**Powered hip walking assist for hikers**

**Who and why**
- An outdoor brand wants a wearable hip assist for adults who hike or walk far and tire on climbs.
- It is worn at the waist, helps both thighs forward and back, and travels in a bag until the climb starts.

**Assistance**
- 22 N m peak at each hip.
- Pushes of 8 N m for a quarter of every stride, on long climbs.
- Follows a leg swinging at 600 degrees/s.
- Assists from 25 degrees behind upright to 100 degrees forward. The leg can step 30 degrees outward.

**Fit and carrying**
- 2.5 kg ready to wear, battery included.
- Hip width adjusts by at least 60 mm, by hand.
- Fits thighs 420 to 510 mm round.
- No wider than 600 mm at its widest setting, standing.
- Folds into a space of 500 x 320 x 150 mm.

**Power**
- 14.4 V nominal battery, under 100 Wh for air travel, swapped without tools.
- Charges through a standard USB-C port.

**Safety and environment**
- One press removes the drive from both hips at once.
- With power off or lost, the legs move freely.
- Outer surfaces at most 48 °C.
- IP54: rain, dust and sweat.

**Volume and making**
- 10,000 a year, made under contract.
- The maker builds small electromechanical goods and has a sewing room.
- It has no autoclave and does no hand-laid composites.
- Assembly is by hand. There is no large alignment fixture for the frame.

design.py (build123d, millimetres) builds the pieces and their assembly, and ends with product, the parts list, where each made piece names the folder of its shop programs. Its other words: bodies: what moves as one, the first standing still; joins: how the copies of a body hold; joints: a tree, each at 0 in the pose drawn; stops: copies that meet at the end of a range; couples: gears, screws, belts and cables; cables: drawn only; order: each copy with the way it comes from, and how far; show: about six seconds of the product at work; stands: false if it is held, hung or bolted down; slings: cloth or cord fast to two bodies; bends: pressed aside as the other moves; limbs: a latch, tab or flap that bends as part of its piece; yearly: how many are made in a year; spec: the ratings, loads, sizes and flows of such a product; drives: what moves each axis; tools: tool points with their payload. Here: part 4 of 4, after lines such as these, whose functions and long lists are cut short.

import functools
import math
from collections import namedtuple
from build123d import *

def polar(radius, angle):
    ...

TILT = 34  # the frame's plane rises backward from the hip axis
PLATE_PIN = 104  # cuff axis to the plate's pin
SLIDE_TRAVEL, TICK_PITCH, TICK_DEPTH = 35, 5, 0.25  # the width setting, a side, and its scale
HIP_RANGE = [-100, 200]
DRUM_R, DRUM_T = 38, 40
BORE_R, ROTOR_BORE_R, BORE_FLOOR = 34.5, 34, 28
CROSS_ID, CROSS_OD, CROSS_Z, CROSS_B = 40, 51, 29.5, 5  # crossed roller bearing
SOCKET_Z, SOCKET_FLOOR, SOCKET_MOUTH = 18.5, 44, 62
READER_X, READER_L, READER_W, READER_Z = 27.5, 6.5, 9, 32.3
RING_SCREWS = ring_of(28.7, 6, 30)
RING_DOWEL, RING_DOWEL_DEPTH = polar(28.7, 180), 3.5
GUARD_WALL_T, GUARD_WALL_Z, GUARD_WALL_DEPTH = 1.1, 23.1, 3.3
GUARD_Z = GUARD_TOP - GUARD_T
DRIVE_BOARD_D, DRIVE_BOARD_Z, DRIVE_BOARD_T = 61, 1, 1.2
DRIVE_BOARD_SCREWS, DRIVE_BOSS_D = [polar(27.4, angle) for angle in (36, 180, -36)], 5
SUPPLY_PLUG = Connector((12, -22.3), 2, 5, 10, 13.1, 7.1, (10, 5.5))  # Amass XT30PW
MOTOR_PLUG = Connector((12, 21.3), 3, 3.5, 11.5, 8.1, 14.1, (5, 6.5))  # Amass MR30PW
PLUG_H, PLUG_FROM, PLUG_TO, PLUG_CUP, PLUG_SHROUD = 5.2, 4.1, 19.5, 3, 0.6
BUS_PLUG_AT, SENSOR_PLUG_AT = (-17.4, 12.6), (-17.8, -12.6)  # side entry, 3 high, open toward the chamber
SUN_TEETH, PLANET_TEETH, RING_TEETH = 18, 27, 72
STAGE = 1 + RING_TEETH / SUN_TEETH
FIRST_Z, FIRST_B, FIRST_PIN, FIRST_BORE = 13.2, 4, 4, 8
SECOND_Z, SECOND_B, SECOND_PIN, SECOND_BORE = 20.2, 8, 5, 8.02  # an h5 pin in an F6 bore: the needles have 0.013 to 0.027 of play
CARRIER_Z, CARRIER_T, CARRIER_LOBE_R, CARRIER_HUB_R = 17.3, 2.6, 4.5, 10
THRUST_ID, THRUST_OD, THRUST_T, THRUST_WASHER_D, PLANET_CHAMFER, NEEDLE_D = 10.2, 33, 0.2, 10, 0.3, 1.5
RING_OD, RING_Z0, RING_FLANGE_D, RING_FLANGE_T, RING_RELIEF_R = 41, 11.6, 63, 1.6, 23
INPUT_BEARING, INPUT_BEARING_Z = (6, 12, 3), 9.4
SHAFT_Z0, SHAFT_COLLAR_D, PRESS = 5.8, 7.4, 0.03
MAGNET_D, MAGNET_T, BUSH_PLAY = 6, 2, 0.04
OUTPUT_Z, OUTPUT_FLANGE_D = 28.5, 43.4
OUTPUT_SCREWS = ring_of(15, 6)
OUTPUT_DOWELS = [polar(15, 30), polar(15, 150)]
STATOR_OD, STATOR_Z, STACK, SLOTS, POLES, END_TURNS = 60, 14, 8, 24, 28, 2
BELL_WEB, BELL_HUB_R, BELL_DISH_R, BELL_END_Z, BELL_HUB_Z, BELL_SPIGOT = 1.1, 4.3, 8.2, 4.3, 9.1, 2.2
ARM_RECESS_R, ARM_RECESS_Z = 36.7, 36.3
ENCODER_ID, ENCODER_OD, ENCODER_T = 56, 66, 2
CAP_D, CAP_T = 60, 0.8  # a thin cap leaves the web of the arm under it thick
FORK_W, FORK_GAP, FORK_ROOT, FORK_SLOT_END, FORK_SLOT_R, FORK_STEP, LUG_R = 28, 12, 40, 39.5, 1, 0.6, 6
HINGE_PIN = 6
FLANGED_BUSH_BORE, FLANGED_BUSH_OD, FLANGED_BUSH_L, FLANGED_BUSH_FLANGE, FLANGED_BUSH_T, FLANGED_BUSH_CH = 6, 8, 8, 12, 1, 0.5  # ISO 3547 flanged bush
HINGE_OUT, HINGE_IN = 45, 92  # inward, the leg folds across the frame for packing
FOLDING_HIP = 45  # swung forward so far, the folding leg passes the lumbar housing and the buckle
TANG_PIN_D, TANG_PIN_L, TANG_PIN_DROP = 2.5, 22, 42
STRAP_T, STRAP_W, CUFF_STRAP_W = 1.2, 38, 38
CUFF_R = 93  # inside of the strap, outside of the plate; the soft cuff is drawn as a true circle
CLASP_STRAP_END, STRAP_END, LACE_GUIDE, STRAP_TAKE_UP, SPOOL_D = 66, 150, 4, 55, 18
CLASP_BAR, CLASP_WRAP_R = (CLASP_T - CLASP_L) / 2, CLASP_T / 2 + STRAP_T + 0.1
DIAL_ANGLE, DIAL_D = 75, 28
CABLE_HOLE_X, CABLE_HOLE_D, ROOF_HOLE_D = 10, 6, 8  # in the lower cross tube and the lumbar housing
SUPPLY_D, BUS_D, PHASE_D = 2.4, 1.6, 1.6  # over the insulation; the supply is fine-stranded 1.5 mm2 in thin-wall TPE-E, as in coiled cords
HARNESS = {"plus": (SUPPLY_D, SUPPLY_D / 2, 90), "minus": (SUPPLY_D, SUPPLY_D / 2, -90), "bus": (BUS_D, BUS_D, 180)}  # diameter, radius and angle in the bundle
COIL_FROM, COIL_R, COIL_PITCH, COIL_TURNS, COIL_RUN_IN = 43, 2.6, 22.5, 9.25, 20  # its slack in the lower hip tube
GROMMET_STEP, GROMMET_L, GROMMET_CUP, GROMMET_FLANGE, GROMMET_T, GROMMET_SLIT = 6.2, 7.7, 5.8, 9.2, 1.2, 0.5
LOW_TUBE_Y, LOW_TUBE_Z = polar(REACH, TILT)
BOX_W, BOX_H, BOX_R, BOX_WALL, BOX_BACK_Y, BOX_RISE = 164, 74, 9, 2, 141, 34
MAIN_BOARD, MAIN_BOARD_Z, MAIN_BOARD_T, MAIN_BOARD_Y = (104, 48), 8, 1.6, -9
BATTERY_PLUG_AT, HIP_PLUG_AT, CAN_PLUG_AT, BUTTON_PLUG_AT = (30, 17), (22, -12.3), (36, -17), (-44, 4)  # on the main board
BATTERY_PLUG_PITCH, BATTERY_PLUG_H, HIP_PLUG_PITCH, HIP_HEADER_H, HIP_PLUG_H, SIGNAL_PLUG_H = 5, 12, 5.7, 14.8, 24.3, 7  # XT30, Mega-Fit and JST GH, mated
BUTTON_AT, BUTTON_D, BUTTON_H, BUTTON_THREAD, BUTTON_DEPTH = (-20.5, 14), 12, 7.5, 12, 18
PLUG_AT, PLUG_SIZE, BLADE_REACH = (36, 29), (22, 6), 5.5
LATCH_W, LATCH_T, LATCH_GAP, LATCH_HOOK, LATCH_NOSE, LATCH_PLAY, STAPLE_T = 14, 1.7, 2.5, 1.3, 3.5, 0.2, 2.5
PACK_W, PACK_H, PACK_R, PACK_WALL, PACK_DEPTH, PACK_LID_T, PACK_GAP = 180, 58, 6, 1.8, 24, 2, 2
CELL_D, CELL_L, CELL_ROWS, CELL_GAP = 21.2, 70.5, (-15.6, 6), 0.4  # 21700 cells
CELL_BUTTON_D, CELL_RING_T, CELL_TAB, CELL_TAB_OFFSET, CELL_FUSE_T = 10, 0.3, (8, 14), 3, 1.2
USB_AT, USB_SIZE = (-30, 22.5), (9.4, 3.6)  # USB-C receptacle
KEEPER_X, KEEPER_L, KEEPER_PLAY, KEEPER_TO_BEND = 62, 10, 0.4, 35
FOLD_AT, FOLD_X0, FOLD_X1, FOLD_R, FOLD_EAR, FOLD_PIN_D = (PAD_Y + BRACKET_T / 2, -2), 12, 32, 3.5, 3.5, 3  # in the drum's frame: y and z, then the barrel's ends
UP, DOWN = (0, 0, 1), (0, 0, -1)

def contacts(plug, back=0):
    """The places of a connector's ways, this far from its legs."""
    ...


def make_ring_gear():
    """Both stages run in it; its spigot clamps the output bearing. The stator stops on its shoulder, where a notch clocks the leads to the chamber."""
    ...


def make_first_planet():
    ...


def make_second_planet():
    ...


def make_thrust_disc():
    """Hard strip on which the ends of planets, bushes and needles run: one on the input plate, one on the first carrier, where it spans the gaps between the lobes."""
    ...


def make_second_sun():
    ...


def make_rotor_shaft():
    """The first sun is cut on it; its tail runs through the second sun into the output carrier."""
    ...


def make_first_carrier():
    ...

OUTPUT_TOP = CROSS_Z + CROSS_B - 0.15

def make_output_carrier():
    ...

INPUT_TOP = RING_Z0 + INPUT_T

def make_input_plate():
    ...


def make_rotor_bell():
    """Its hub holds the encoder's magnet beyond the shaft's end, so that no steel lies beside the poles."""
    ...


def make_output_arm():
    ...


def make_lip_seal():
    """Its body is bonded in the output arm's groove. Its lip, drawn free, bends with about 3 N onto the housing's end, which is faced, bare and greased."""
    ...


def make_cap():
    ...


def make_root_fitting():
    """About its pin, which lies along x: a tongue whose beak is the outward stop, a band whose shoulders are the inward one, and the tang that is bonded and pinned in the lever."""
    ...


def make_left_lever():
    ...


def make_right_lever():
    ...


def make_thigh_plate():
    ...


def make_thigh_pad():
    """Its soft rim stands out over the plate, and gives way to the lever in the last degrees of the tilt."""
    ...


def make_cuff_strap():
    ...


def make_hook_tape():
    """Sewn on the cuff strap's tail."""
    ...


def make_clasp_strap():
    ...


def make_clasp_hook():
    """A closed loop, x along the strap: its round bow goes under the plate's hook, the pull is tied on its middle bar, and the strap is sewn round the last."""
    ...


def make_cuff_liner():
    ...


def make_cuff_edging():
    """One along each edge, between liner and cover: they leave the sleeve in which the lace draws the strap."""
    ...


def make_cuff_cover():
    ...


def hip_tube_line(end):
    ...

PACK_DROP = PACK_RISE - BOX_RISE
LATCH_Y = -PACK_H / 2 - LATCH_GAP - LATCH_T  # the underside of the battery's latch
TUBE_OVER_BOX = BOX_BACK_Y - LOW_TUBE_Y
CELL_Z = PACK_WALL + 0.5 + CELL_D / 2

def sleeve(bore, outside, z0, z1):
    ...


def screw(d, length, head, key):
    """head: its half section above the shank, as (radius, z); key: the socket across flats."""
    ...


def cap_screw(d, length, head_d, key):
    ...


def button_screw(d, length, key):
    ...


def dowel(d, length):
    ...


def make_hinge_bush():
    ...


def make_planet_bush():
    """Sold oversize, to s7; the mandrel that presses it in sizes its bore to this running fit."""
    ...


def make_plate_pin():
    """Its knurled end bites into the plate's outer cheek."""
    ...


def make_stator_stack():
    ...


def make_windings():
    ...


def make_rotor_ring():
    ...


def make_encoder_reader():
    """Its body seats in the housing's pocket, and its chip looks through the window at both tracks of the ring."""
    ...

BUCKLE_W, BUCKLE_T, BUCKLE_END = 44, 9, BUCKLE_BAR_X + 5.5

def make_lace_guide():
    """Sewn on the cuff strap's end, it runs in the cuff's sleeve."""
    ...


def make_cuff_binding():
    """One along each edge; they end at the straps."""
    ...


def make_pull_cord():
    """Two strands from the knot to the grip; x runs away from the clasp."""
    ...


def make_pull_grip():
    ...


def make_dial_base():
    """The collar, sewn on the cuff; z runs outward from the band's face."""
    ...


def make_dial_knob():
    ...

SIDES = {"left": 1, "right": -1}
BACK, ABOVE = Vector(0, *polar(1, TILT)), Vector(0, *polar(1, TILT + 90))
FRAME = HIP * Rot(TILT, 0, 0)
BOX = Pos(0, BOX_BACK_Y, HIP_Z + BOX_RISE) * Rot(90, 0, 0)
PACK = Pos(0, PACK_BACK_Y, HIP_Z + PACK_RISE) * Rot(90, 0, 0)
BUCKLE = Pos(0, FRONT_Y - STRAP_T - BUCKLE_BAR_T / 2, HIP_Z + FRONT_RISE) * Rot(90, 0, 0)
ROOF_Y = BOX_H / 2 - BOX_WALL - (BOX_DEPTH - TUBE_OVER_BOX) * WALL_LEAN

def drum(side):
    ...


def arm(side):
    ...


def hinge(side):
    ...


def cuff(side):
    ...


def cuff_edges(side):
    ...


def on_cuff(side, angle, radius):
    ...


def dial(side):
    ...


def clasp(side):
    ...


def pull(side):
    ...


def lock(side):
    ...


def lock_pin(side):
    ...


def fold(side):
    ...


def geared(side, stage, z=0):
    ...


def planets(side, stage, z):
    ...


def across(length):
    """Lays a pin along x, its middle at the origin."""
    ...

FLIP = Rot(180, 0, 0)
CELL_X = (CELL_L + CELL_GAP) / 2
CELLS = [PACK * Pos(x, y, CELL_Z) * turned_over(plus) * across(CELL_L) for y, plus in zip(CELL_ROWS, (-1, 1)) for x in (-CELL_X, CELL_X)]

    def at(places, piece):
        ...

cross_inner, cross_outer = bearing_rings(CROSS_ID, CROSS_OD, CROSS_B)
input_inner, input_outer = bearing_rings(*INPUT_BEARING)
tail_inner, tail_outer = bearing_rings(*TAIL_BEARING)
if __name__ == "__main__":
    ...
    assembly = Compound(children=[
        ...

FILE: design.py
        *at(lambda s: [drum(s) * Pos(*p, DRIVE_BOARD_Z + DRIVE_BOARD_T) for p in DRIVE_BOARD_SCREWS], cap_screw(2, 4, 3.8, 1.5)),  # Drive board screw
        *at(drum, make_ring_gear()),  # Ring gear
        *at(lambda s: [drum(s) * Pos(*p, BORE_FLOOR - RING_FLANGE_T) * FLIP for p in RING_SCREWS], button_screw(2.5, 6, 1.5)),  # Ring gear screw
        *at(lambda s: drum(s) * Pos(*RING_DOWEL, BORE_FLOOR - 3), dowel(3, 6)),  # Ring gear dowel
        *at(drum, make_stator_stack()),  # Stator
        *at(drum, make_windings()),  # Windings
        *at(drum, make_input_plate()),  # Input plate
        *at(lambda s: [drum(s) * Pos(0, 0, z) for z in (INPUT_TOP, CARRIER_Z + CARRIER_T)], make_thrust_disc()),  # Thrust disc
        *at(lambda s: drum(s) * Pos(0, 0, INPUT_BEARING_Z), input_outer),  # Input bearing outer ring
        *at(lambda s: drum(s) * Pos(0, 0, INPUT_BEARING_Z), input_inner),  # Input bearing inner ring
        *at(lambda s: drum(s) * Pos(0, 0, CROSS_Z), cross_outer),  # Output bearing outer ring
        *at(lambda s: drum(s) * Pos(0, 0, CROSS_Z), cross_inner),  # Output bearing inner ring
        *at(drum, make_encoder_reader()),  # Encoder reader
        *at(lambda s: geared(s, 2), make_rotor_shaft()),  # Rotor shaft
        *at(lambda s: geared(s, 2), make_rotor_bell()),  # Rotor bell
        *at(drum, make_rotor_ring()),  # Rotor ring
        *at(drum, sleeve(6, 8, BELL_HUB_Z, INPUT_BEARING_Z)),  # Rotor shim
        *at(lambda s: drum(s) * Pos(0, 0, SHAFT_Z0 - MAGNET_T), dowel(MAGNET_D, MAGNET_T)),  # Rotor magnet
        *at(lambda s: drum(s) * Pos(0, 0, OUTPUT_Z), tail_inner),  # Tail bearing inner ring
        *at(lambda s: drum(s) * Pos(0, 0, OUTPUT_Z), tail_outer),  # Tail bearing outer ring
        *at(lambda s: planets(s, 1, FIRST_Z), make_first_planet()),  # First planet
        *at(lambda s: planets(s, 1, FIRST_Z), make_planet_bush()),  # Planet bush
        *at(lambda s: planets(s, 1, FIRST_Z + 0.6), dowel(FIRST_PIN, 6)),  # First planet pin
        *at(lambda s: geared(s, 1, CARRIER_Z), make_first_carrier()),  # First carrier
        *at(lambda s: geared(s, 1, CARRIER_Z), make_second_sun()),  # Second sun
        *at(lambda s: planets(s, 0, SECOND_Z), make_second_planet()),  # Second planet
        *at(lambda s: planets(s, 0, SECOND_Z), sleeve(SECOND_BORE - 2 * NEEDLE_D, SECOND_BORE, 0, SECOND_B)),  # Needle cage
        *at(lambda s: planets(s, 0, OUTPUT_Z - THRUST_T), sleeve(SECOND_PIN + 0.05, THRUST_WASHER_D, 0, THRUST_T)),  # Thrust washer
        *at(lambda s: planets(s, 0, OUTPUT_TOP - 14), dowel(SECOND_PIN, 14)),  # Second planet pin
        *at(arm, make_output_carrier()),  # Output carrier
        *at(arm, make_output_arm()),  # Output arm
        *at(lambda s: [arm(s) * Pos(*p, DRUM_T - CAP_T - 0.09) for p in OUTPUT_SCREWS], screw(3, 10, [(1.501, -1.86), (3.36, 0)], 2)),  # Output screw
        *at(lambda s: [arm(s) * Pos(*p, OUTPUT_Z + 1.5) for p in OUTPUT_DOWELS], dowel(3, 8)),  # Output dowel
        *at(arm, sleeve(ENCODER_ID, ENCODER_OD, ARM_RECESS_Z - ENCODER_T, ARM_RECESS_Z)),  # Encoder ring
        *at(arm, make_lip_seal()),  # Lip seal
        *at(lambda s: arm(s) * Pos(0, 0, DRUM_T - CAP_T), make_cap()),  # Cap
        *at(lambda s: [hinge(s) * Rot(0, way * 90, 0) * Pos(0, 0, -FORK_GAP / 2) for way in (1, -1)], make_hinge_bush()),  # Hinge bush
        *at(lambda s: hinge(s) * across(26), dowel(HINGE_PIN, 26)),  # Hinge pin
        *at(hinge, make_root_fitting()),  # Root fitting
        *at(lambda s: hinge(s) * Pos(0, -TANG_PIN_DROP) * across(TANG_PIN_L), dowel(TANG_PIN_D, TANG_PIN_L)),  # Tang pin
        Pos(hinge(1).position) * make_left_lever(),  # Left lever-1
        Pos(hinge(-1).position) * make_right_lever(),  # Right lever-1
        *at(lambda s: cuff(s) * Pos(0, -PLATE_PIN) * across(40), make_plate_pin()),  # Plate pin
        *at(lambda s: cuff(s) * Rot(90, 0, 0), make_thigh_plate()),  # Thigh plate
        *at(cuff, make_thigh_pad()),  # Thigh pad
        *at(cuff, make_cuff_strap()),  # Cuff strap
        *at(cuff, make_hook_tape()),  # Hook tape
        *at(cuff, make_lace_guide()),  # Lace guide
        *at(cuff, make_clasp_strap()),  # Clasp strap
        *at(cuff, make_cuff_liner()),  # Cuff liner
        *at(cuff_edges, make_cuff_edging()),  # Cuff edging
        *at(cuff, make_cuff_cover()),  # Cuff cover
        *at(cuff_edges, make_cuff_binding()),  # Cuff binding
        *at(clasp, make_clasp_hook()),  # Clasp hook
        *at(pull, make_pull_cord()),  # Pull cord
        *at(pull, make_pull_grip()),  # Pull grip
        *at(dial, make_dial_base()),  # Dial base
        *at(dial, make_dial_knob()),  # Dial knob
    ])


def made(material, finish, *names, **more):
    return {name: {"folder": name.lower().replace(" ", "_"), "material": material, "finish": finish, **more} for name in names}


def bought(what, material, finish, grams, *names, **more):
    return {name: {"bought": what, "material": material, "finish": finish, "grams": grams, **more} for name in names}


def standard(what, finish, *names):
    return {name: {"bought": what, "finish": finish} for name in names}


def left_and_right(*names):
    return [f"{side.title()} {name}" for name in names for side in SIDES]


GUNMETAL, GRAPHITE, BLACK, CLOTH, WEBBING = "#4a4a50 paint", "#2a2a2e plastic", "#1b1b1e plastic", "#1d1c21 fabric", "#333338 fabric"
MOTOR = "frameless outer-rotor motor 67 x 13, bore 41, 14.4 V, 0.36 N m, 1 N m peak at 24 A, with thermistor"
PIECES = {
    **made("aluminium A380", GUNMETAL, *left_and_right("housing")),
    **made("aluminium 7075-T6", GUNMETAL, "Output arm"),  # forged
    **made("aluminium A380", "#1b1b1e paint", "Inner cover", "Wing bracket", "Lock collar"),
    **made("aluminium 5052-H32", "#303035 paint", "Cap"),
    **made("aluminium 5052-H32", "aluminium", "Panel plate"),
    **made("aluminium 6061-T6", "#3a3a40 paint", "Upper cross tube", "Lower cross tube"),
    **made("aluminium 6061-T6", "aluminium", "Input plate"),
    **made("aluminium 7075-T6", "aluminium", "Output carrier", "Rotor bell"),
    **made("aluminium 7075-T6", "#303035 paint", "Root fitting"),
    **made("titanium grade 2", "#3a3a40 paint", "Hip tube", "Upper hip tube"),
    **made("alloy steel 42CrMo4", "steel", "Ring gear"),
    **made("case-hardening steel 16MnCr5", "steel", "Rotor shaft", "Second sun", "First planet", "Second planet"),
    **made("spring steel", "steel", "Thrust disc"),
    **made("stainless spring steel 301", "stainless steel", "Lock shoe", flexible=True),
    **made("sintered steel", "steel", "First carrier"),
    **made("PA6-GF30", GRAPHITE, *left_and_right("lever")),
    **made("PA6-GF30", "#55555b plastic", "Thigh plate"),
    **made("PA6-GF30", "#38383d plastic", "Clasp hook"),
    **made("PA6-GF30", BLACK, "Saddle", "Lock lever", "Lumbar housing", "Lumbar cover"),
    **made("PA6", GRAPHITE, "Belt clip", "Wing lug"),
    **made("PBT-GF30 V0", BLACK, "Rotor guard"),
    **made("PC-ABS V0", BLACK, "Battery case", "Battery lid"),
    **made("acetal (POM)", GRAPHITE, "Battery clip"),
    **made("TPU", "#111113 plastic", "Back pad"),
    **made("rubber EPDM", "black rubber", "Lock pad", "Harness grommet", "Drum gasket"),
    **made("rubber NBR", "black rubber", "Lip seal"),
    **made("foam", "black rubber", "Lumbar gasket", "Contact gasket"),
    **made("card", "#4f7a63 plastic", "Cell barrier"),
    **made("rubber EPDM", "#38383d rubber", "Strap tab", "Tab ring"),
    **made("foam", CLOTH, "Lumbar cushion", *left_and_right("hip cushion"), "Thigh pad"),  # faced with fabric
    **made("fabric", CLOTH, "Back panel", *left_and_right("wing"), "Cuff edging", "Hook tape"),
    **made("fabric", "#26252b fabric", *left_and_right("overlay"), "Cuff liner", "Cuff cover"),
    **made("fabric", "#26252b fabric", *left_and_right("stiffener")),  # a stiff laminate of fabric and nylon sheet
    **made("fabric", WEBBING, "Side band", "Front strap", "Strap hem", "Cuff strap", "Clasp strap", *left_and_right("strap patch")),
    **made("FR4", "green", "Main board", "Drive board"),
    **bought(MOTOR, "laminated silicon steel", "steel", 45, "Stator"),
    **bought(MOTOR, "copper", "copper", 38, "Windings"),
    **bought(MOTOR, "steel ring with neodymium magnets", "nickel", 46, "Rotor ring"),
    **bought("crossed roller bearing 40 x 51 x 5", "bearing steel", "ground steel", 11, "Output bearing outer ring", "Output bearing inner ring"),
    **bought("ball bearing MR126 6 x 12 x 3", "bearing steel", "ground steel", 0.7, "Input bearing outer ring", "Input bearing inner ring"),
    **bought("ball bearing MR84 4 x 8 x 3", "bearing steel", "ground steel", 0.3, "Tail bearing outer ring", "Tail bearing inner ring"),
    **bought("sintered bronze bush 4 x 8 x 4", "sintered bronze SINT-A50, oil-soaked", "bronze", 1, "Planet bush"),
    **bought("needle roller cage 5 x 8 x 8", "bearing steel", "ground steel", 0.7, "Needle cage"),
    **bought("bearing roller 4 x 6, DIN 5402", "bearing steel", "ground steel", 0.6, "First planet pin"),
    **bought("knurled pin 4 x 40, one end knurled, stainless", "stainless steel 303", "blackened steel", 4, "Plate pin"),
    **bought("bearing roller 5 h5 x 14, 60 HRC", "bearing steel", "ground steel", 2.1, "Second planet pin"),
    **bought("hardened shim washer 5 x 10 x 0.2", "spring steel", "steel", 0.1, "Thrust washer"),
    **bought("hardened dowel pin 6 m6 x 26, stainless, ISO 8734", "stainless steel 420", "blackened steel", 5.7, "Hinge pin"),
    **bought("flanged plain bush 6 x 8 x 8, flange 12, plastic", "filled pa6 with solid lubricant", "dark grey plastic", 0.35, "Hinge bush"),
    **bought("bonded seal M4, 4.5 x 7 x 1, nitrile", "zinc steel", "zinc steel", 0.12, "Bonded seal ring"),
    **bought("bonded seal M4, 4.5 x 7 x 1, nitrile", "rubber NBR", "black rubber", 0.01, "Bonded seal lip"),
    **bought("spacer sleeve 4.3 x 6 x 6, stainless", "stainless steel 303", "stainless steel", 0.65, "Saddle sleeve"),
    **bought("shim ring 6 x 8 x 0.3", "steel", "steel", 0.05, "Rotor shim"),
    **bought("nonius magnet ring 56 x 66 x 2, two tracks of 64 and 63 pole pairs", "bonded ferrite", "dark grey plastic", 7, "Encoder ring"),
    **bought("neodymium encoder magnet 6 x 2, N35SH, magnetised across its diameter", "neodymium", "nickel", 0.4, "Rotor magnet"),
    **bought("off-axis nonius magnetic angle sensor, absolute 12 bit, 3.3 V", "FR4", "black plastic", 0.5, "Encoder reader"),
    **bought("self-adhesive insulating thermal gap pad 18 x 25 x 1.5, 5 W/m K", "silicone", "light blue rubber", 1.8, "Thermal pad"),
    **bought("keyed connector pair XT30PW-M and XT30U-F, 15 A, 30 A peak", "PA6", "yellow plastic", 1, "Supply socket", "Supply plug"),
    **bought("keyed connector pair MR30PW-FB and MR30-M, 3 way, 15 A, 30 A peak", "PA6", "yellow plastic", 1.4, "Phase socket", "Phase plug"),
    **bought("lithium-ion cell 21700, 3.6 V, 5 Ah, 35 A", "steel", "#3a6ea5 plastic", 69, "Cell"),
    **bought("self-adhesive fish paper ring 11.5 x 20.6 x 0.3", "card", "#4f7a63 plastic", 0.1, "Insulating ring"),
    **bought("weld-on strap fuse 40 A, 32 V", "nickel", "nickel", 0.4, "Pack fuse"),
    **bought("nickel cell tab 8 x 14, folded", "nickel", "nickel", 0.4, "Cell tab"),
    **bought("nickel cell strip 10 x 32, doubled", "nickel", "nickel", 1.1, "Cell bridge"),
    **bought("4S lithium protection module 35 A with balancing, thermistor and 65 W charger with sealed USB-C receptacle", "FR4", "green", 12, "Protection module"),
    **bought("blade battery connector, 5 way, 35 A, plug", "PA6", "black plastic", 3, "Battery plug"),
    **bought("blade battery connector, 5 way, 35 A, socket", "PA6", "black plastic", 3, "Battery socket"),
    **bought("sealed push button 12 mm, high dome, momentary, normally closed, lit, 24 V 1 A", "stainless steel 304", "blackened steel", 6, "Button",
             threads=[{"male": True, "d": BUTTON_D, "pitch": 0.75, "from": [0, 0, 0], "to": [0, 0, -BUTTON_THREAD]}]),
    **bought("panel nut M12 x 0.75", "brass", "nickel", 1.1, "Button nut", threads=[{"male": False, "d": BUTTON_D, "pitch": 0.75, "from": [0, 0, 0], "to": [0, 0, 3]}]),
    **bought("side-release buckle 38 mm, dual adjust, acetal, black", "pom", "#38383d plastic", 7, "Buckle socket", "Buckle plug"),
    **bought("strap keeper 38 mm", "TPU", GRAPHITE, 1.2, "Keeper"),
    **bought("binding tape 14 x 0.5, polyester, 520 long", "fabric", WEBBING, 1.8, *left_and_right("binding")),
    **bought("binding tape 14 x 0.5, polyester, 620 long", "fabric", WEBBING, 2.2, "Panel binding"),
    **bought("binding tape 16 x 0.5, polyester, 270 long", "fabric", WEBBING, 1.1, "Cuff binding"),
    **bought("cord pull with grip", "polyester cord", "#e2603c fabric", 0.3, "Pull cord"),
    **bought("cord pull with grip", "TPU", BLACK, 0.5, "Pull grip"),
    **bought("lace dial 28 mm with ratchet and sew-on collar", "PA6", GRAPHITE, 5, "Dial base", "Dial knob"),
    **bought("sew-on lace guide 38 mm, flat", "PA6", GRAPHITE, 0.7, "Lace guide"),
    # Every machine screw has a patch of thread lock, which also seals the threads that go through a wall
    **standard("ISO4762 M2x4", "stainless steel", "Drive board screw"),
    **standard("ISO4762 M1.6x6", "stainless steel", "Cover screw"),
    **standard("ISO7380 M2.5x6", "blackened steel", "Ring gear screw"),
    **standard("ISO10642 M3x10", "blackened steel", "Output screw"),
    **standard("ISO7380 M3x10", "copper", "Bracket screw"),
    **standard("ISO7089 M3", "copper", "Bracket washer"),
    **standard("ISO7380 M3x6", "stainless steel", "Battery clip screw"),
    **standard("ISO7380 M3x4", "blackened steel", "Stop screw"),
    **standard("ISO7380 M4x14", "stainless steel", "Saddle screw"),
    **standard("INSERT M3x4", "brass", "Battery clip insert"),
    **standard("INSERT M4x8", "brass", "Panel insert"),
    **standard("ISO7380 M4x10", "stainless steel", "Panel screw"),
    **standard("ISO10511 M4", "stainless steel", "Saddle nut"),
    **standard("ISO4026 M3x3", "stainless steel", "Tube set screw"),
    **standard("TAPPING 2.9x9.5", "stainless steel", "Lumbar screw"),
    **standard("TAPPING 2.2x6.5", "stainless steel", "Main board screw"),
    **standard("ISO2338 3x6", "steel", "Ring gear dowel"),
    **standard("ISO2338 3x8", "steel", "Output dowel"),
    **standard("ISO2338 2.5x22", "stainless steel", "Tang pin"),
    **standard("ISO2338 3x14", "stainless steel", "Lock pin"),
    **standard("ISO2338 3x28", "stainless steel", "Folding pin"),
}
PER_SIDE = {"Saddle sleeve": 2, "Saddle screw": 2, "Saddle nut": 2, "Belt clip": 2, "Bracket washer": 2, "Bracket screw": 2, "Tube set screw": 2, "Cover screw": 6,
            "Drive board screw": 3, "Ring gear screw": 6, "First planet": 3, "Planet bush": 3, "First planet pin": 3, "Second planet": 3,
            "Needle cage": 3, "Second planet pin": 3, "Output screw": 6, "Output dowel": 2, "Hinge bush": 2, "Cuff edging": 2, "Cuff binding": 2, "Harness grommet": 2,
            "Thrust disc": 2, "Thrust washer": 3}


def copies(side, *names):
    """The copies of these pieces on one side; a name in lower case has a left and a right piece."""
    found = []
    for name in names:
        count = PER_SIDE.get(name, 1)
        found += [f"{side.title()} {name}-1"] if name.islower() else [f"{name}-{count * (side == 'right') + k + 1}" for k in range(count)]
    return found


def numbered(name, count):
    return [f"{name}-{k + 1}" for k in range(count)]


def xyz(vector):
    return [round(v, 4) for v in Vector(vector)]


def joint(name, kind, on, at, axis, **more):
    return {"name": name, "type": kind, "on": on, "moves": name, "at": xyz(at), "axis": xyz(axis), **more}


def put(names, way=None, travel=30):
    step = {"put": [names] if isinstance(names, str) else names}
    return {**step, "from": xyz(way), "travel": travel} if way else step


def group(name, steps, way, travel):
    return [{"group": name, "steps": steps}, put(f"@{name}", way, travel)]


def threaded(name):
    return {"put": [name], "in_place": "threaded"}


def wound(name):
    return {"put": [name], "in_place": "wound"}


def lead(d, finish, *stations):
    """stations: the body, a place on it, and a point and a direction in that place."""
    through = [[body, xyz((where * Pos(at)).position), xyz(((where * Pos(way)).position - where.position).normalized())] for body, where, at, way in stations]
    return {"d": d, "finish": finish, "through": through}


FORWARD, BACKWARD, FLEXION = (0, -1, 0), (0, 1, 0), (-1, 0, 0)
FOLD_RANGE, PLATE_TILT, LOCK_OPEN, LOCK_SWING, LATCH_SWING, CLASP_LIFT = [-4, 90], 20, 112, 205, 6, 50
RATED_TORQUE, PEAK_TORQUE = 8, 22
BODIES, JOINS, JOINTS, STOPS, COUPLES, DRIVES, TOOLS, SLINGS, BENDS, CABLES = {"frame": []}, [], [], [], [], [], [], [], [], []
ARM_STEPS, WING_STEPS, LEG_STEPS = [], [], []

for side, s in SIDES.items():
    def each(*names):
        return copies(side, *names)

    def one(name, index=0):
        return copies(side, name)[index]

    def join(first, second, how):
        JOINS.extend([a, b, how] for a in each(first) for b in each(second))

    out, inward = (s, 0, 0), (-s, 0, 0)
    width, hip, rotor, carrier, lever, plate, wing = (f"{side} {name}" for name in ("width", "hip", "rotor", "first carrier", "lever", "plate", "wing"))
    BODIES.update({
        f"{side} lock": each("Lock lever"),
        width: [one("Harness grommet", 1), one("Thrust disc")] + each("Hip tube", "Upper hip tube", "housing", "Tube set screw", "Inner cover", "Rotor guard", "Drum gasket", "Cover screw",
                    "Thermal pad", "Drive board", "Drive board screw", "Supply socket", "Supply plug", "Phase socket", "Phase plug",
                    "Ring gear", "Ring gear screw", "Ring gear dowel", "Stator", "Windings", "Input plate",
                    "Input bearing outer ring", "Output bearing outer ring", "Encoder reader", "Wing bracket", "Folding pin", "Bracket washer", "Bracket screw"),
        wing: [*each("wing", "binding", "stiffener", "overlay", "strap patch", "hip cushion", "Wing lug"), one("Belt clip", 1)],
        hip: each("Output carrier", "Second planet pin", "Thrust washer", "Output bearing inner ring", "Tail bearing outer ring", "Output arm", "Output screw", "Output dowel",
                  "Encoder ring", "Lip seal", "Cap", "Hinge bush"),
        carrier: [*each("First carrier", "Second sun", "First planet pin"), one("Thrust disc", 1)],
        rotor: each("Rotor shaft", "Rotor bell", "Rotor ring", "Rotor shim", "Rotor magnet", "Input bearing inner ring", "Tail bearing inner ring"),
        lever: each("Root fitting", "Tang pin", "Hinge pin", "lever"),
        plate: each("Thigh plate", "Plate pin", "Thigh pad", "Cuff strap", "Hook tape", "Clasp strap", "Cuff liner", "Cuff edging", "Cuff cover", "Cuff binding", "Clasp hook",
                    "Pull cord", "Pull grip", "Dial base"),
        f"{side} dial": each("Dial knob"),
        f"{side} cuff": each("Lace guide"),
        f"{side} keeper": each("Keeper"),
    })

    for tube in ("Upper cross tube-1", "Lower cross tube-1"):
        JOINS += [[one("Saddle"), tube, "glue"], [one("Lock collar"), tube, "glue"]]
    JOINS += [[one("Battery clip"), "Lower cross tube-1", "snap"], *([sleeve_copy, "Lumbar housing-1", "glue"] for sleeve_copy in each("Saddle sleeve"))]
    JOINS.append([one("Side band"), "Back panel-1", "glue"])  # hook-and-loop, laid anew at each width: 75 long at the narrowest, 40 at the widest
    JOINS += [[one("Belt clip"), "Panel binding-1", "sew"], [one("Belt clip", 1), one("binding"), "sew"]]  # pushed over the belt's edge and tacked
    JOINS += [[bush, wheel, "press"] for bush, wheel in zip(each("Planet bush"), each("First planet"))]
    JOINS += [[one("Harness grommet"), "Lumbar housing-1", "glue"], [one("Harness grommet", 1), one("Hip tube"), "glue"]]
    JOINS += [[disc, back, "glue"] for disc, back in zip(each("Thrust disc"), each("Input plate", "First carrier"))]
    for first, second, how in (
            ("Lock shoe", "Lock pad", "glue"), ("Supply socket", "Drive board", "solder"), ("Phase socket", "Drive board", "solder"),
            ("Lock pin", "Lock collar", "press"), ("Hip tube", "housing", "glue"), ("Upper hip tube", "housing", "glue"), ("Encoder reader", "housing", "glue"),
            ("Stator", "Ring gear", "glue"), ("Input plate", "Ring gear", "glue"), ("Input bearing outer ring", "Input plate", "glue"), ("Folding pin", "Wing bracket", "press"),
            ("Output bearing outer ring", "housing", "glue"), ("Rotor bell", "Rotor shaft", "press"), ("Rotor ring", "Rotor bell", "glue"), ("Rotor magnet", "Rotor bell", "glue"),
            ("Input bearing inner ring", "Rotor shaft", "press"), ("Tail bearing inner ring", "Rotor shaft", "press"), ("Tail bearing outer ring", "Output carrier", "press"),
            ("Second sun", "First carrier", "glue"), ("Thermal pad", "Inner cover", "glue"), ("First planet pin", "First carrier", "press"), ("Second planet pin", "Output carrier", "press"),
            ("Output dowel", "Output carrier", "press"), ("Encoder ring", "Output arm", "glue"), ("Lip seal", "Output arm", "glue"),
            ("Cap", "Output arm", "glue"),  # on adhesive film: warmed, it lifts off the output screws
            ("Hinge bush", "Output arm", "press"), ("Hinge pin", "Root fitting", "press"), ("Root fitting", "lever", "glue"), ("Tang pin", "Root fitting", "press"),
            ("Ring gear dowel", "housing", "press"), ("Plate pin", "Thigh plate", "press"),
            ("Thigh pad", "Thigh plate", "glue"), ("hip cushion", "wing", "glue"),  # hook-and-loop, so that they come off for washing
            ("Strap hem", "Front strap", "sew"), ("Tab ring", "Strap tab", "glue"), ("Cuff strap", "Lace guide", "sew"), ("Hook tape", "Cuff strap", "sew"),
            ("Cuff strap", "Thigh plate", "tie"),  # wound round the plate's bar, and held by its hook tape
            ("Clasp strap", "Clasp hook", "sew"),  # looped round the bar and sewn to itself
            ("Clasp hook", "Thigh plate", "snap"), ("binding", "wing", "sew"), ("Cuff binding", "Cuff cover", "sew"),
            ("Clasp strap", "Cuff cover", "sew"), ("Cuff edging", "Cuff liner", "sew"), ("Cuff cover", "Cuff edging", "sew"),
            ("Dial base", "Cuff cover", "sew"), ("Pull cord", "Clasp hook", "tie"), ("stiffener", "wing", "sew"), ("overlay", "stiffener", "sew"),
            ("strap patch", "stiffener", "sew"), ("Wing lug", "stiffener", "sew"), ("Strap tab", "Front strap", "sew"),
            ("Side band", "wing", "sew"), ("Front strap", "wing", "sew")):
        join(first, second, how)

    JOINTS += [
        joint(f"{side} lock", "hinge", "frame", lock_pin(s).position, -Plane(lock_pin(s)).z_dir, range=[0, LOCK_SWING], holds_by=each("Lock lever", "Lock shoe")),
        joint(width, "slide", "frame", lock(s).position, out, range=[0, SLIDE_TRAVEL], after={f"{side} lock": LOCK_OPEN}, holds_by=each("Lock lever", "Hip tube")),
        joint(wing, "hinge", width, (fold(s) * Pos((FOLD_X0 + FOLD_X1) / 2, 0)).position, BACK * s, range=FOLD_RANGE, holds_by="load"),
        joint(hip, "hinge", width, arm(s).position, FLEXION, range=HIP_RANGE),
        joint(carrier, "hinge", width, arm(s).position, FLEXION),
        joint(rotor, "hinge", width, arm(s).position, FLEXION),
        joint(lever, "hinge", hip, hinge(s).position, (0, -s, 0), range=[-HINGE_IN, HINGE_OUT], after={hip: FOLDING_HIP}, holds_by="load"),
        joint(plate, "hinge", lever, (cuff(s) * Pos(0, -PLATE_PIN)).position, FLEXION, range=[-PLATE_TILT, PLATE_TILT], holds_by="load"),
        joint(f"{side} dial", "hinge", plate, dial(s).position, Plane(dial(s)).z_dir, holds_by=each("Dial knob", "Dial base")),
        joint(f"{side} cuff", "hinge", plate, cuff(s).position, (0, 0, -s), range=[0, STRAP_TAKE_UP]),
    ]
    for stage, bearing, on, places in (("First", "Planet bush", carrier, planets(s, 1, FIRST_Z)), ("Second", "Needle cage", hip, planets(s, 0, SECOND_Z))):
        for k, where in enumerate(places):
            name = f"{side} {stage.lower()} planet {k + 1}"
            BODIES[name] = [one(f"{stage} planet", k), one(bearing, k)]
            JOINTS.append(joint(name, "hinge", on, where.position, FLEXION))
            COUPLES.append({"follows": name, "drive": on, "ratio": -RING_TEETH / PLANET_TEETH, "between": [one(f"{stage} planet", k), one("Ring gear")], "planet": True})
    COUPLES += [{"follows": carrier, "drive": hip, "ratio": STAGE, "between": [one("Second sun"), one("Second planet")], "planet": True},
                {"follows": rotor, "drive": carrier, "ratio": STAGE, "between": [one("Rotor shaft"), one("First planet")], "planet": True}]
    COUPLES.append({"follows": f"{side} cuff", "drive": f"{side} dial", "ratio": SPOOL_D / 2 / CUFF_R, "cable": True})
    STOPS += [{"joint": width, "at": end, "between": each("Stop screw", "Hip tube" if s > 0 else "Upper hip tube")} for end in (0, SLIDE_TRAVEL)]
    STOPS.append({"joint": f"{side} lock", "at": 0, "between": each("Lock lever", "Hip tube")})
    STOPS += [{"joint": hip, "at": end, "between": each("Output arm", "housing")} for end in HIP_RANGE]
    STOPS += [{"joint": lever, "at": end, "between": each("Root fitting", "Output arm")} for end in (-HINGE_IN, HINGE_OUT)]
    STOPS += [{"joint": plate, "at": end, "between": each("Thigh plate", "lever")} for end in (-PLATE_TILT, PLATE_TILT)]
    DRIVES.append({"joint": hip, "by": each("Stator", "Rotor ring"), "rated": RATED_TORQUE, "peak": PEAK_TORQUE, "speed": 600, "brake": False})
    TOOLS.append({"on": one("Thigh plate"), "at": xyz((cuff(s) * Pos(0, -CUFF_R)).position), "payload_kg": 7.5})
    SLINGS += [[one("Side band"), "frame", wing], [one("Cuff strap"), plate, f"{side} cuff"]]
    BENDS.append(each("Lock shoe", "Lock lever"))

    drum_steps = group(f"{side} drum", [
        put(one("housing")), put(one("Encoder reader"), inward), put(each("Output bearing outer ring", "Output bearing inner ring"), inward),
        *group(f"{side} output carrier", [put(one("Output carrier")), put(each("Second planet pin"), inward), put(each("Output dowel"), inward),
                                          put(each("Tail bearing outer ring", "Tail bearing inner ring"), inward)], inward, 40),
        put(one("Ring gear dowel"), inward), put(one("Ring gear"), inward), put(each("Ring gear screw"), inward),
        put(each("Thrust washer"), inward), put(each("Needle cage"), inward), put(each("Second planet"), inward),
        *group(f"{side} sun and carrier", [put(one("First carrier")), put(one("Second sun"), out), put(each("First planet pin"), inward), put(one("Thrust disc", 1), out)], inward, 30),
        *[step for wheel, bush in zip(each("First planet"), each("Planet bush")) for step in group(f"{wheel} bushed", [put(wheel), put(bush, inward)], inward, 30)],
        put(one("Rotor shaft"), inward),
        *group(f"{side} input plate", [put(one("Input plate")), put(each("Input bearing outer ring", "Input bearing inner ring"), inward), put(one("Thrust disc"), out)], inward, 30),
        put(each("Stator", "Windings"), inward), put(one("Rotor shim"), inward),
        *group(f"{side} rotor", [put(one("Rotor bell")), put(one("Rotor ring"), out)], inward, 30), put(one("Rotor magnet"), inward), put(one("Rotor guard"), inward),
        *group(f"{side} arm", [put(one("Output arm")), put(one("Encoder ring"), inward), put(one("Lip seal"), inward),
                               *[{"put": [bush], "path": [[0, s * way * (FLANGED_BUSH_L - 0.5), 0], [0, 0, -20]]} for bush, way in zip(each("Hinge bush"), (1, -1))]], out, 30),
        put(each("Output screw"), out), put(one("Cap"), out),
    ], -BACK, 40)
    board_steps = group(f"{side} board", [put(one("Drive board")), put(each("Supply socket", "Phase socket"), out)], out, 30)
    plugging = [{"put": [plug], "path": [xyz(BACK * -6.3), xyz(Vector(out) * 20)]} for plug in each("Supply plug", "Phase plug")]
    # The frame is the jig: each hip tube slides in by itself, and the drum is bonded on both ends as they stand. Its set screws are tightened once the bond has cured
    ARM_STEPS += [
        put(one("Lock collar"), out), *group(f"{side} lower tube", [put(one("Hip tube")), put(one("Harness grommet", 1), -BACK)], out, 150), put(one("Upper hip tube"), out, 150),
        *drum_steps, put(each("Tube set screw"), inward),
        *group(f"{side} cover", [put(one("Inner cover")), put(one("Thermal pad"), out), *board_steps, put(each("Drive board screw"), out), put(one("Drum gasket"), out), *plugging], inward, 30),
        put(each("Cover screw"), inward), *(put(each(name), ABOVE) for name in ("Wing bracket", "Bracket washer", "Bracket screw")), put(one("Stop screw"), -BACK),
        *group(f"{side} lock pad", [put(one("Lock pad")), put(one("Lock shoe"), BACK)], BACK, 30), put(one("Lock lever"), BACK), put(one("Lock pin"), out)]
    loop = Plane(clasp(s))
    hooking = {"put": each("Clasp hook"), "turn": {"at": xyz(loop.from_local_coords((CLASP_BAR, 0))), "axis": xyz(-loop.y_dir), "angle": CLASP_LIFT},
               "path": [xyz(loop.x_dir * along + loop.z_dir * off) for along, off in ((-1.2, -0.5), (-6.8, -1), (0, 25))]}
    WING_STEPS += group(f"{side} wing", [
        put(one("wing")), wound(one("binding")), put(one("stiffener"), out), put(one("overlay"), out), put(one("strap patch"), out), put(one("Wing lug"), inward),
        put(one("Belt clip", 1), UP), put(one("hip cushion"), inward)], inward, 40) + [put(one("Folding pin"), -BACK), threaded(one("Side band"))]
    LEG_STEPS += group(f"{side} leg", [
        put(one("lever")), put(one("Root fitting"), UP, 50), put(one("Tang pin"), BACKWARD), put(one("Thigh plate"), BACKWARD), put(one("Plate pin"), out, 50),
        put(one("Thigh pad"), BACKWARD), *map(threaded, each("Cuff strap", "Hook tape")), put(one("Lace guide"), UP, 80), put(one("Cuff liner"), UP, 80),
        *map(threaded, each("Cuff edging", "Cuff cover")), *map(wound, each("Cuff binding")), put(each("Dial base", "Dial knob"), Plane(dial(s)).z_dir)], DOWN, 30)
    LEG_STEPS += [put(one("Hinge pin"), FORWARD), hooking, threaded(one("Clasp strap")), put(each("Pull cord", "Pull grip"), Plane(pull(s)).x_dir)]

BODIES["right wing"] += [*numbered("Front strap", 2), *numbered("Strap tab", 2), *numbered("Tab ring", 2), *numbered("Strap hem", 2), "Buckle socket-1", "Buckle plug-1"]
SLINGS.append(["Front strap-1", "right wing", "left wing"])
KEEPER_RUN = [BUCKLE_END + KEEPER_L / 2 - KEEPER_X, KEEPER_TO_BEND]  # from the buckle until it wedges in the strap's bend
JOINTS += [joint(f"{side} keeper", "slide", "right wing", (BUCKLE * Pos(s * KEEPER_X, 0)).position, (s, 0, 0), range=KEEPER_RUN, slack=True) for side, s in SIDES.items()]
JOINS += [["Battery plug-1", "Lumbar housing-1", "glue"], ["Contact gasket-1", "Lumbar housing-1", "glue"], ["Battery lid-1", "Battery case-1", "weld"],
          ["Battery socket-1", "Battery lid-1", "glue"], ["Protection module-1", "Battery case-1", "glue"],
          ["Back pad-1", "Lumbar cover-1", "glue"], ["Lumbar cushion-1", "Back panel-1", "glue"],  # hook-and-loop: they peel off to reach the screws
          ["Front strap-1", "Buckle plug-1", "tie"], ["Front strap-2", "Buckle socket-1", "tie"],  # wound round the buckle's bars, which grip at any length
          *([insert, "Battery case-1", "press"] for insert in numbered("Battery clip insert", 2)),  # set in hot
          *([insert, "Lumbar cover-1", "press"] for insert in numbered("Panel insert", 4)),  # set in hot
          *([ring, cell, "glue"] for ring, cell in zip(numbered("Insulating ring", 4), numbered("Cell", 4))),
          ["Panel binding-1", "Back panel-1", "sew"], ["Cell barrier-1", "Cell-1", "glue"], ["Pack fuse-1", "Cell tab-3", "weld"],
          *([cell, "Battery case-1", "glue"] for cell in numbered("Cell", 4)),
          *([f"Cell tab-{tab}", f"Cell-{cell}", "weld"] for tab, cell in ((1, 1), (1, 2), (2, 3), (2, 4), (3, 1), (4, 3))),
          ["Cell bridge-1", "Cell-2", "weld"], ["Cell bridge-1", "Cell-4", "weld"]]

# Rails: 14.4 V (12 to 16.8), 30 A peak, from the four cells through the pack's fuse, the protection module, the blade connector and the main board's fuse;
#   14.4 V switched, 15 A peak a side, from the main board's high-side switch;
#   3.3 V, 0.5 A, from a step-down converter on each board.
# Stop: the high-side switch is held on through the button's normally closed contact, so a press or a loose plug cuts both drives at once. Each press also turns over
#   a latch that the processor can't set, so they stay off until the wearer presses again; a watchdog chip that misses the processor's beat clears it too.
# Each motor: a three-phase bridge on its drive board, 24 A peak, three 1 mm2 leads to an MR30 plug. Each drive board: a 1.5 mm2 pair to an XT30 plug, and a CAN pair, through the lower tubes.
#   These leads lie in loops under the rotor guard, so that the cover lifts 30 and opens like a book with all four plugs in.
#   The harness is threaded from the drum by its crimped contacts, which then click into their keyed housings at the main board.
# Rotor encoder and housing thermistor: on the drive board. Output encoder and winding thermistor: a lead each, to its sensor plug. Button: a lead to the main board.
# Inertial unit, barometer and radio: on the main board. There is no brake and no fan.
# The drives brake into their own windings above 16.8 V, lower their torque at a housing of 48 C, and give none to a wearer outside -30 to 120 degrees.
PLUS, MINUS, SIGNAL = "red rubber", "black rubber", "grey rubber"
X, Y, Z = Vector(1, 0, 0), Vector(0, 1, 0), Vector(0, 0, 1)
BOARD = BOX * Pos(0, MAIN_BOARD_Y, MAIN_BOARD_Z + MAIN_BOARD_T)
DRIVE_TOP, UNDER_GUARD, OVER_GUARD = DRIVE_BOARD_Z + DRIVE_BOARD_T, GUARD_Z - 1.1, GUARD_WALL_Z + 1.3
SUPPLY_BEND, DROP_X = 3 * SUPPLY_D, 38.7  # the harness drops through the chamber here
LOOP_R, LOOP_ANGLE, LOOP_Z = 20.6, 141, 5.4  # the eyes of the two service loops, from the hip axis
HARNESS_WAY = hip_tube_line(0)


def in_tube(s, along, radius, angle, lean=0):
    """A lead's point and direction in the lower tubes. along: from the middle; angle: from the outside of the bend upward."""
    way = HARNESS_WAY % (along / HARNESS_WAY.length)
    rim = Plane(HARNESS_WAY @ (along / HARNESS_WAY.length), x_dir=Z.cross(way), z_dir=way)
    at = rim.from_local_coords(polar(radius, angle))
    heading = rim.from_local_coords((*polar(lean, angle + 90), 1)) - rim.origin
    return FRAME, (s * at.X, at.Y, at.Z), (s * heading.X, heading.Y, heading.Z)


def harness(side, core, finish, plug, *ending):
    """From a plug on the main board to the drive board. The grommets hold it fast at both ends; between them a heat-set coil, 7.6 across, stretches by 40 for the width slide."""
    s, width = SIDES[side], f"{side} width"
    d, radius, lane = HARNESS[core]
    (beside, ahead), first = polar(radius, s * lane), s * lane + 90 - TILT
    twist = (TILT - 90 - 360 * COIL_TURNS) % 360 / 2  # of the run into the coil, and of the run out
    coil = [in_tube(s, COIL_FROM + k * COIL_PITCH / 4, COIL_R, first + twist + 90 * k, 2 * math.pi * COIL_R / COIL_PITCH) for k in range(round(4 * COIL_TURNS) + 1)]
    way = [in_tube(s, COIL_FROM - COIL_RUN_IN, radius, first), *coil, in_tube(s, COIL_FROM + COIL_TURNS * COIL_PITCH + COIL_RUN_IN, radius, s * lane)]
    return lead(d, finish, *[("frame", BOARD, at, heading) for at, heading in plug],
                *[("frame", BOX, (s * (CABLE_HOLE_X - beside), y, TUBE_OVER_BOX + ahead), Y) for y in (ROOF_Y - 4, LOW_TUBE_Z - BOX_RISE - SUPPLY_BEND)],
                ("frame", *in_tube(s, CABLE_HOLE_X + SUPPLY_BEND, radius, first)), *[(width, *station) for station in way], *[(width, drum(s), at, heading) for at, heading in ending])


def past_rotor(side, lane, d, finish, *ending):
    """From the stator, over the guard's wall, down the chamber and under the guard."""
    return lead(d, finish, *[(f"{side} width", drum(SIDES[side]), at, way) for at, way in (
        ((26, lane, STATOR_Z + STACK + END_TURNS + d / 2), X), ((33.6, lane, OVER_GUARD), X), ((38.4, lane, OVER_GUARD - 4.8), -Z), ((38.4, lane, UNDER_GUARD + 4.8), -Z),
        ((33.6, lane, UNDER_GUARD), -X), *ending)])


def round_hub(radius, angle, z=LOOP_Z):
    """A lead on its way round the guard's cone, away from the chamber."""
    return (*polar(radius, angle), z), (*polar(1, angle + math.copysign(90, angle)), 0)


def service_loop(plug, way, inside):
    """Round the cone, and back round the loop's eye into one of the plug's ways; inside: the lead's radius about the eye."""
    (x, y), side = contacts(plug, PLUG_TO + PLUG_CUP)[way], math.copysign(1, plug.at[1])
    eye, low = Vector(polar(LOOP_R, side * LOOP_ANGLE)), DRIVE_TOP + PLUG_H / 2
    turn = [(eye + (*polar(inside, side * angle), LOOP_Z), (*polar(1, side * (angle - 90)), 0)) for angle in (250, 180)]
    return [*(round_hub(LOOP_R - inside, side * angle) for angle in (62, LOOP_ANGLE)), *turn, ((eye.X - inside + abs(y - eye.Y), y, low), X), ((x, y, low), X)]


def to_side_plug(at, aisle, z):
    """A signal lead's bow toward the rim, and its aisle past the power socket into the eye of the loop."""
    side = math.copysign(1, at[1])
    return [((27, side * 13, z), Y * side), ((21.5, side * 19, z), -X), ((10, side * aisle, z), -X), ((-5, side * (aisle - 0.4), z), (-6, -side, 0)), ((at[0] + 3, at[1], DRIVE_TOP + 1.5), -X)]


for side, s in SIDES.items():
    for core, pole, finish, way in (("plus", 1, PLUS, 0), ("minus", -1, MINUS, 1)):
        pin, ahead = Vector(s * HIP_PLUG_AT[0], HIP_PLUG_AT[1] - way * HIP_PLUG_PITCH, HIP_PLUG_H - 1.5), Vector(polar(1, 90 + 25 * s * pole))
        CABLES.append(harness(side, core, finish, [((pin.X, pin.Y, HIP_HEADER_H), Z), (pin, Z), (pin + (ahead + Z) * SUPPLY_BEND, ahead)],
                              ((DROP_X + SUPPLY_BEND, pole * SUPPLY_D / 2, SOCKET_Z), -X), ((DROP_X, 1.5 * pole, SOCKET_Z - SUPPLY_BEND + 0.5), (-1, 0, -14)),
                              ((DROP_X - SUPPLY_BEND, 1.6 * pole, LOOP_Z - 0.3), -X), *service_loop(SUPPLY_PLUG, way, SUPPLY_BEND + (1 - way) * SUPPLY_D)))
    pin = Vector(s * CAN_PLUG_AT[0], CAN_PLUG_AT[1], SIGNAL_PLUG_H)
    CABLES.append(harness(side, "bus", SIGNAL, [(pin, Z), (pin + (-s * 8, 26, 13), (-s, 3, 0))],
                          ((DROP_X + SUPPLY_BEND, 0, SOCKET_Z - BUS_D), -X), ((DROP_X + BUS_D, 0, SOCKET_Z - SUPPLY_BEND), -Z), ((35.5, 3.6, 4.4), (-4, 3, 0)),
                          *to_side_plug(BUS_PLUG_AT, 14.6, LOOP_Z + 0.6)))
    for k, lane in enumerate((5.1, 3.5, -3.5)):
        CABLES.append(past_rotor(side, lane, PHASE_D, "yellow rubber", ((15, 7.6 - 1.8 * k, UNDER_GUARD), (-5, 2, 0)), *service_loop(MOTOR_PLUG, k, 7.1 + k * PHASE_D)))
    CABLES.append(past_rotor(side, -5.2, 1.2, SIGNAL, *to_side_plug(SENSOR_PLUG_AT, 15.8, UNDER_GUARD)))
    CABLES.append(lead(1, SIGNAL, *[(f"{side} width", drum(s), at, way) for at, way in (
        ((32.5, -1.5, READER_Z - 3), -Z), ((32.5, -1.5, 27.6), -Z), ((35.6, -1.5, 24.2), X), ((40.2, -3.5, 21), (0, -1, -2)), ((40.2, -5.2, 12), -Z), ((33.6, -5.2, LOOP_Z + 0.4), -X),
        *to_side_plug(SENSOR_PLUG_AT, 15.8, LOOP_Z + 0.4))]))
    for rise in (1, -1):  # the lace from the dial to the strap's end
        stations = (("dial", DIAL_ANGLE, 0.4), ("plate", DIAL_ANGLE + 10, 4), ("cuff", STRAP_END - LACE_GUIDE, 13))
        CABLES.append(lead(0.8, MINUS, *[(f"{side} {body}", on_cuff(s, angle, CUFF_R + STRAP_T / 2), (0, rise * spread, 0), X) for body, angle, spread in stations]))

MODULE_Y, MODULE_X0, MODULE_X1 = USB_AT[1], USB_AT[0] - 18, USB_AT[0] + 38
for pole, finish, row in zip((1, -1), (PLUS, MINUS), CELL_ROWS):
    z, end = CELL_Z - 4 * pole, -2 * CELL_X - CELL_GAP / 2 - (pole > 0) * CELL_FUSE_T
    CABLES += [lead(2.6, finish, *[("frame", PACK, at, way) for at, way in (((end - 1.3, row, z), (-1, 2, 0)), ((end - 6 - 3 * pole, 12 - 2 * pole, z), Y), ((end + 6, MODULE_Y + 0.4, z), X),
                                                                            ((MODULE_X0, MODULE_Y + 0.4, z), X))]),
               lead(2.6, finish, ("frame", PACK, (MODULE_X1, MODULE_Y + 0.4, CELL_Z - 2 + 3 * pole), X), ("frame", PACK, (PLUG_AT[0] - 8 * pole, PLUG_AT[1] - PACK_DROP, PACK_DEPTH - 7), (1, 0, 1))),
               lead(2.6, finish, ("frame", BOX, (PLUG_AT[0] - 8 * pole, PLUG_AT[1], BOX_WALL + 5), Z), ("frame", BOX, (PLUG_AT[0] - 8 * pole, PLUG_AT[1], 22), Z),
                    ("frame", BOARD, (BATTERY_PLUG_AT[0] + 2 - 5 * pole, BATTERY_PLUG_AT[1] + 10.5, BATTERY_PLUG_H + 11), -Y),
                    ("frame", BOARD, (BATTERY_PLUG_AT[0] - pole * BATTERY_PLUG_PITCH / 2, BATTERY_PLUG_AT[1], BATTERY_PLUG_H), -Z))]
VALLEY, TAB_TIP = sum(CELL_ROWS) / 2, polar(CELL_D / 2 + 0.3, 45)[0]
CABLES += [lead(1, SIGNAL, *[("frame", PACK, at, way) for at, way in way_points]) for way_points in (  # balancing leads
    (((0, CELL_ROWS[0] + TAB_TIP, CELL_Z + TAB_TIP), (-2, 1, 0)), ((-10, VALLEY, 21), -X), ((-70, VALLEY, 21), -X), ((-80, 9, 21), Y), ((-68, MODULE_Y, 21), X), ((MODULE_X0, MODULE_Y, 17.5), X)),
    (((0, CELL_ROWS[1] + TAB_TIP, CELL_Z + TAB_TIP), Y), ((0, MODULE_Y - 3, 18), (0, 1, -1))),
    (((2 * CELL_X + 0.8, 10, 9), (1, 2, 0)), ((68, 20, 6), -X), ((MODULE_X1 + 5, 20, 5), -X)))]
CABLES.append(lead(2, SIGNAL, ("frame", BOX, (BUTTON_DEPTH - BOX_W / 2, *BUTTON_AT), X), ("frame", BOARD, (BUTTON_PLUG_AT[0] - 10, BUTTON_AT[0] - MAIN_BOARD_Y + 1, 13), (1, 1, 3)),
                   ("frame", BOARD, (BUTTON_PLUG_AT[0] - 4, BUTTON_PLUG_AT[1] - 6.5, 18), (3, 5, 0)), ("frame", BOARD, (*BUTTON_PLUG_AT, SIGNAL_PLUG_H), -Z)))


def ringed_cell(k, way):
    return group(f"ringed cell {k}", [put(f"Cell-{k}"), put(f"Insulating ring-{k}", Plane(CELLS[k - 1]).z_dir)], way, 30)


ORDER = [
    put("Lower cross tube-1"), put("Saddle-1", (1, 0, 0), 60), put("Saddle-2", (-1, 0, 0), 60), put("Upper cross tube-1", (1, 0, 0), 240), *ARM_STEPS,
    *group("lumbar housing", [put("Lumbar housing-1"), put("Battery plug-1", FORWARD), put("Main board-1", FORWARD), put(numbered("Main board screw", 4), FORWARD),
                              put("Button nut-1", FORWARD), put("Button-1", (-1, 0, 0))], DOWN, 60),
    *(put(copies(side, "Saddle sleeve"), (s, 0, 0)) for side, s in SIDES.items()),
    *(put(list(seal), FORWARD) for seal in zip(numbered("Bonded seal ring", 4), numbered("Bonded seal lip", 4))),
    put(numbered("Saddle nut", 4), FORWARD), put(copies("left", "Saddle screw"), (1, 0, 0)), put(copies("right", "Saddle screw"), (-1, 0, 0)),
    {"put": ["Harness grommet-1", "Harness grommet-3"], "path": [[0, 0, -GROMMET_L - 2], [0, -30, 0]]},
    put("Lumbar gasket-1", FORWARD), *group("lumbar cover", [put("Lumbar cover-1"), put(numbered("Panel insert", 4), FORWARD)], FORWARD, 30),
    put(numbered("Lumbar screw", 4), FORWARD), put("Back pad-1", FORWARD), put("Contact gasket-1", BACKWARD),
    *group("back panel", [put("Back panel-1"), wound("Panel binding-1"), put(["Belt clip-1", "Belt clip-3"], UP)], FORWARD, 40),
    put(numbered("Panel plate", 2), FORWARD), put(numbered("Panel screw", 4), FORWARD), put("Lumbar cushion-1", FORWARD),
    *WING_STEPS, put(["Buckle socket-1", "Buckle plug-1"], FORWARD), *(threaded(strap) for strap in numbered("Front strap", 2)),
    *(threaded(keeper) for keeper in numbered("Keeper", 2)), *(put(numbered(name, 2), FORWARD) for name in ("Strap tab", "Tab ring", "Strap hem")), *LEG_STEPS,
    *group("battery", [
        put("Battery case-1"), put(numbered("Battery clip insert", 2), UP), put(numbered("Battery clip", 2), UP), put(numbered("Battery clip screw", 2), UP),
        put("Protection module-1", FORWARD),
        *group("cells", [put("Cell-1"), *(put(name, -X) for name in ("Insulating ring-1", "Cell tab-3", "Pack fuse-1")), put("Cell tab-1", X), *ringed_cell(2, X),
                         put("Cell barrier-1", UP), put("Cell bridge-1", X), *ringed_cell(4, UP), put("Cell tab-2", -X), *ringed_cell(3, UP), put("Cell tab-4", -X)], FORWARD, 40),
        *group("battery lid", [put("Battery lid-1"), put("Battery socket-1", BACKWARD)], FORWARD, 30)], BACKWARD, 40),
]


def stride(left, right, seconds, spread=0):
    return {"move": {"left hip": left, "right hip": right, "left lever": spread, "right lever": spread}, "seconds": seconds}


product = {
    "name": "Hip walking-assist exoskeleton",
    "yearly": 10000,
    "pieces": PIECES,
    "bodies": BODIES,
    "joins": JOINS,
    "joints": JOINTS,
    "stops": STOPS,
    "couples": COUPLES,
    "drives": DRIVES,
    "tools": TOOLS,
    "limbs": [{"name": "battery latch", "of": "Battery case-1", "at": xyz((PACK * Pos(0, LATCH_Y + LATCH_T / 2, LATCH_GAP)).position), "axis": [-1, 0, 0], "range": [0, LATCH_SWING],
               "box": [[-LATCH_W, LATCH_Y - 2 * LATCH_HOOK, LATCH_GAP + 0.5], [LATCH_W, LATCH_Y + LATCH_T + 1, PACK_DEPTH + 2 * LATCH_NOSE]]}],
    "slings": SLINGS,
    "bends": BENDS,
    "cables": CABLES,
    "order": ORDER,
    "show": [stride(35, -20, 0.7), stride(-20, 35, 0.9), stride(120, -25, 1.3), stride(-25, 120, 1.4), stride(0, 0, 1.1, spread=20), stride(0, 0, 0.6)],
    "stands": False,
    "spec": {"grams": 2500, "volts": 14.4, "ip": 54, "loads": [{"joint": f"{side} hip", "newton_metres": PEAK_TORQUE} for side in SIDES]},
}
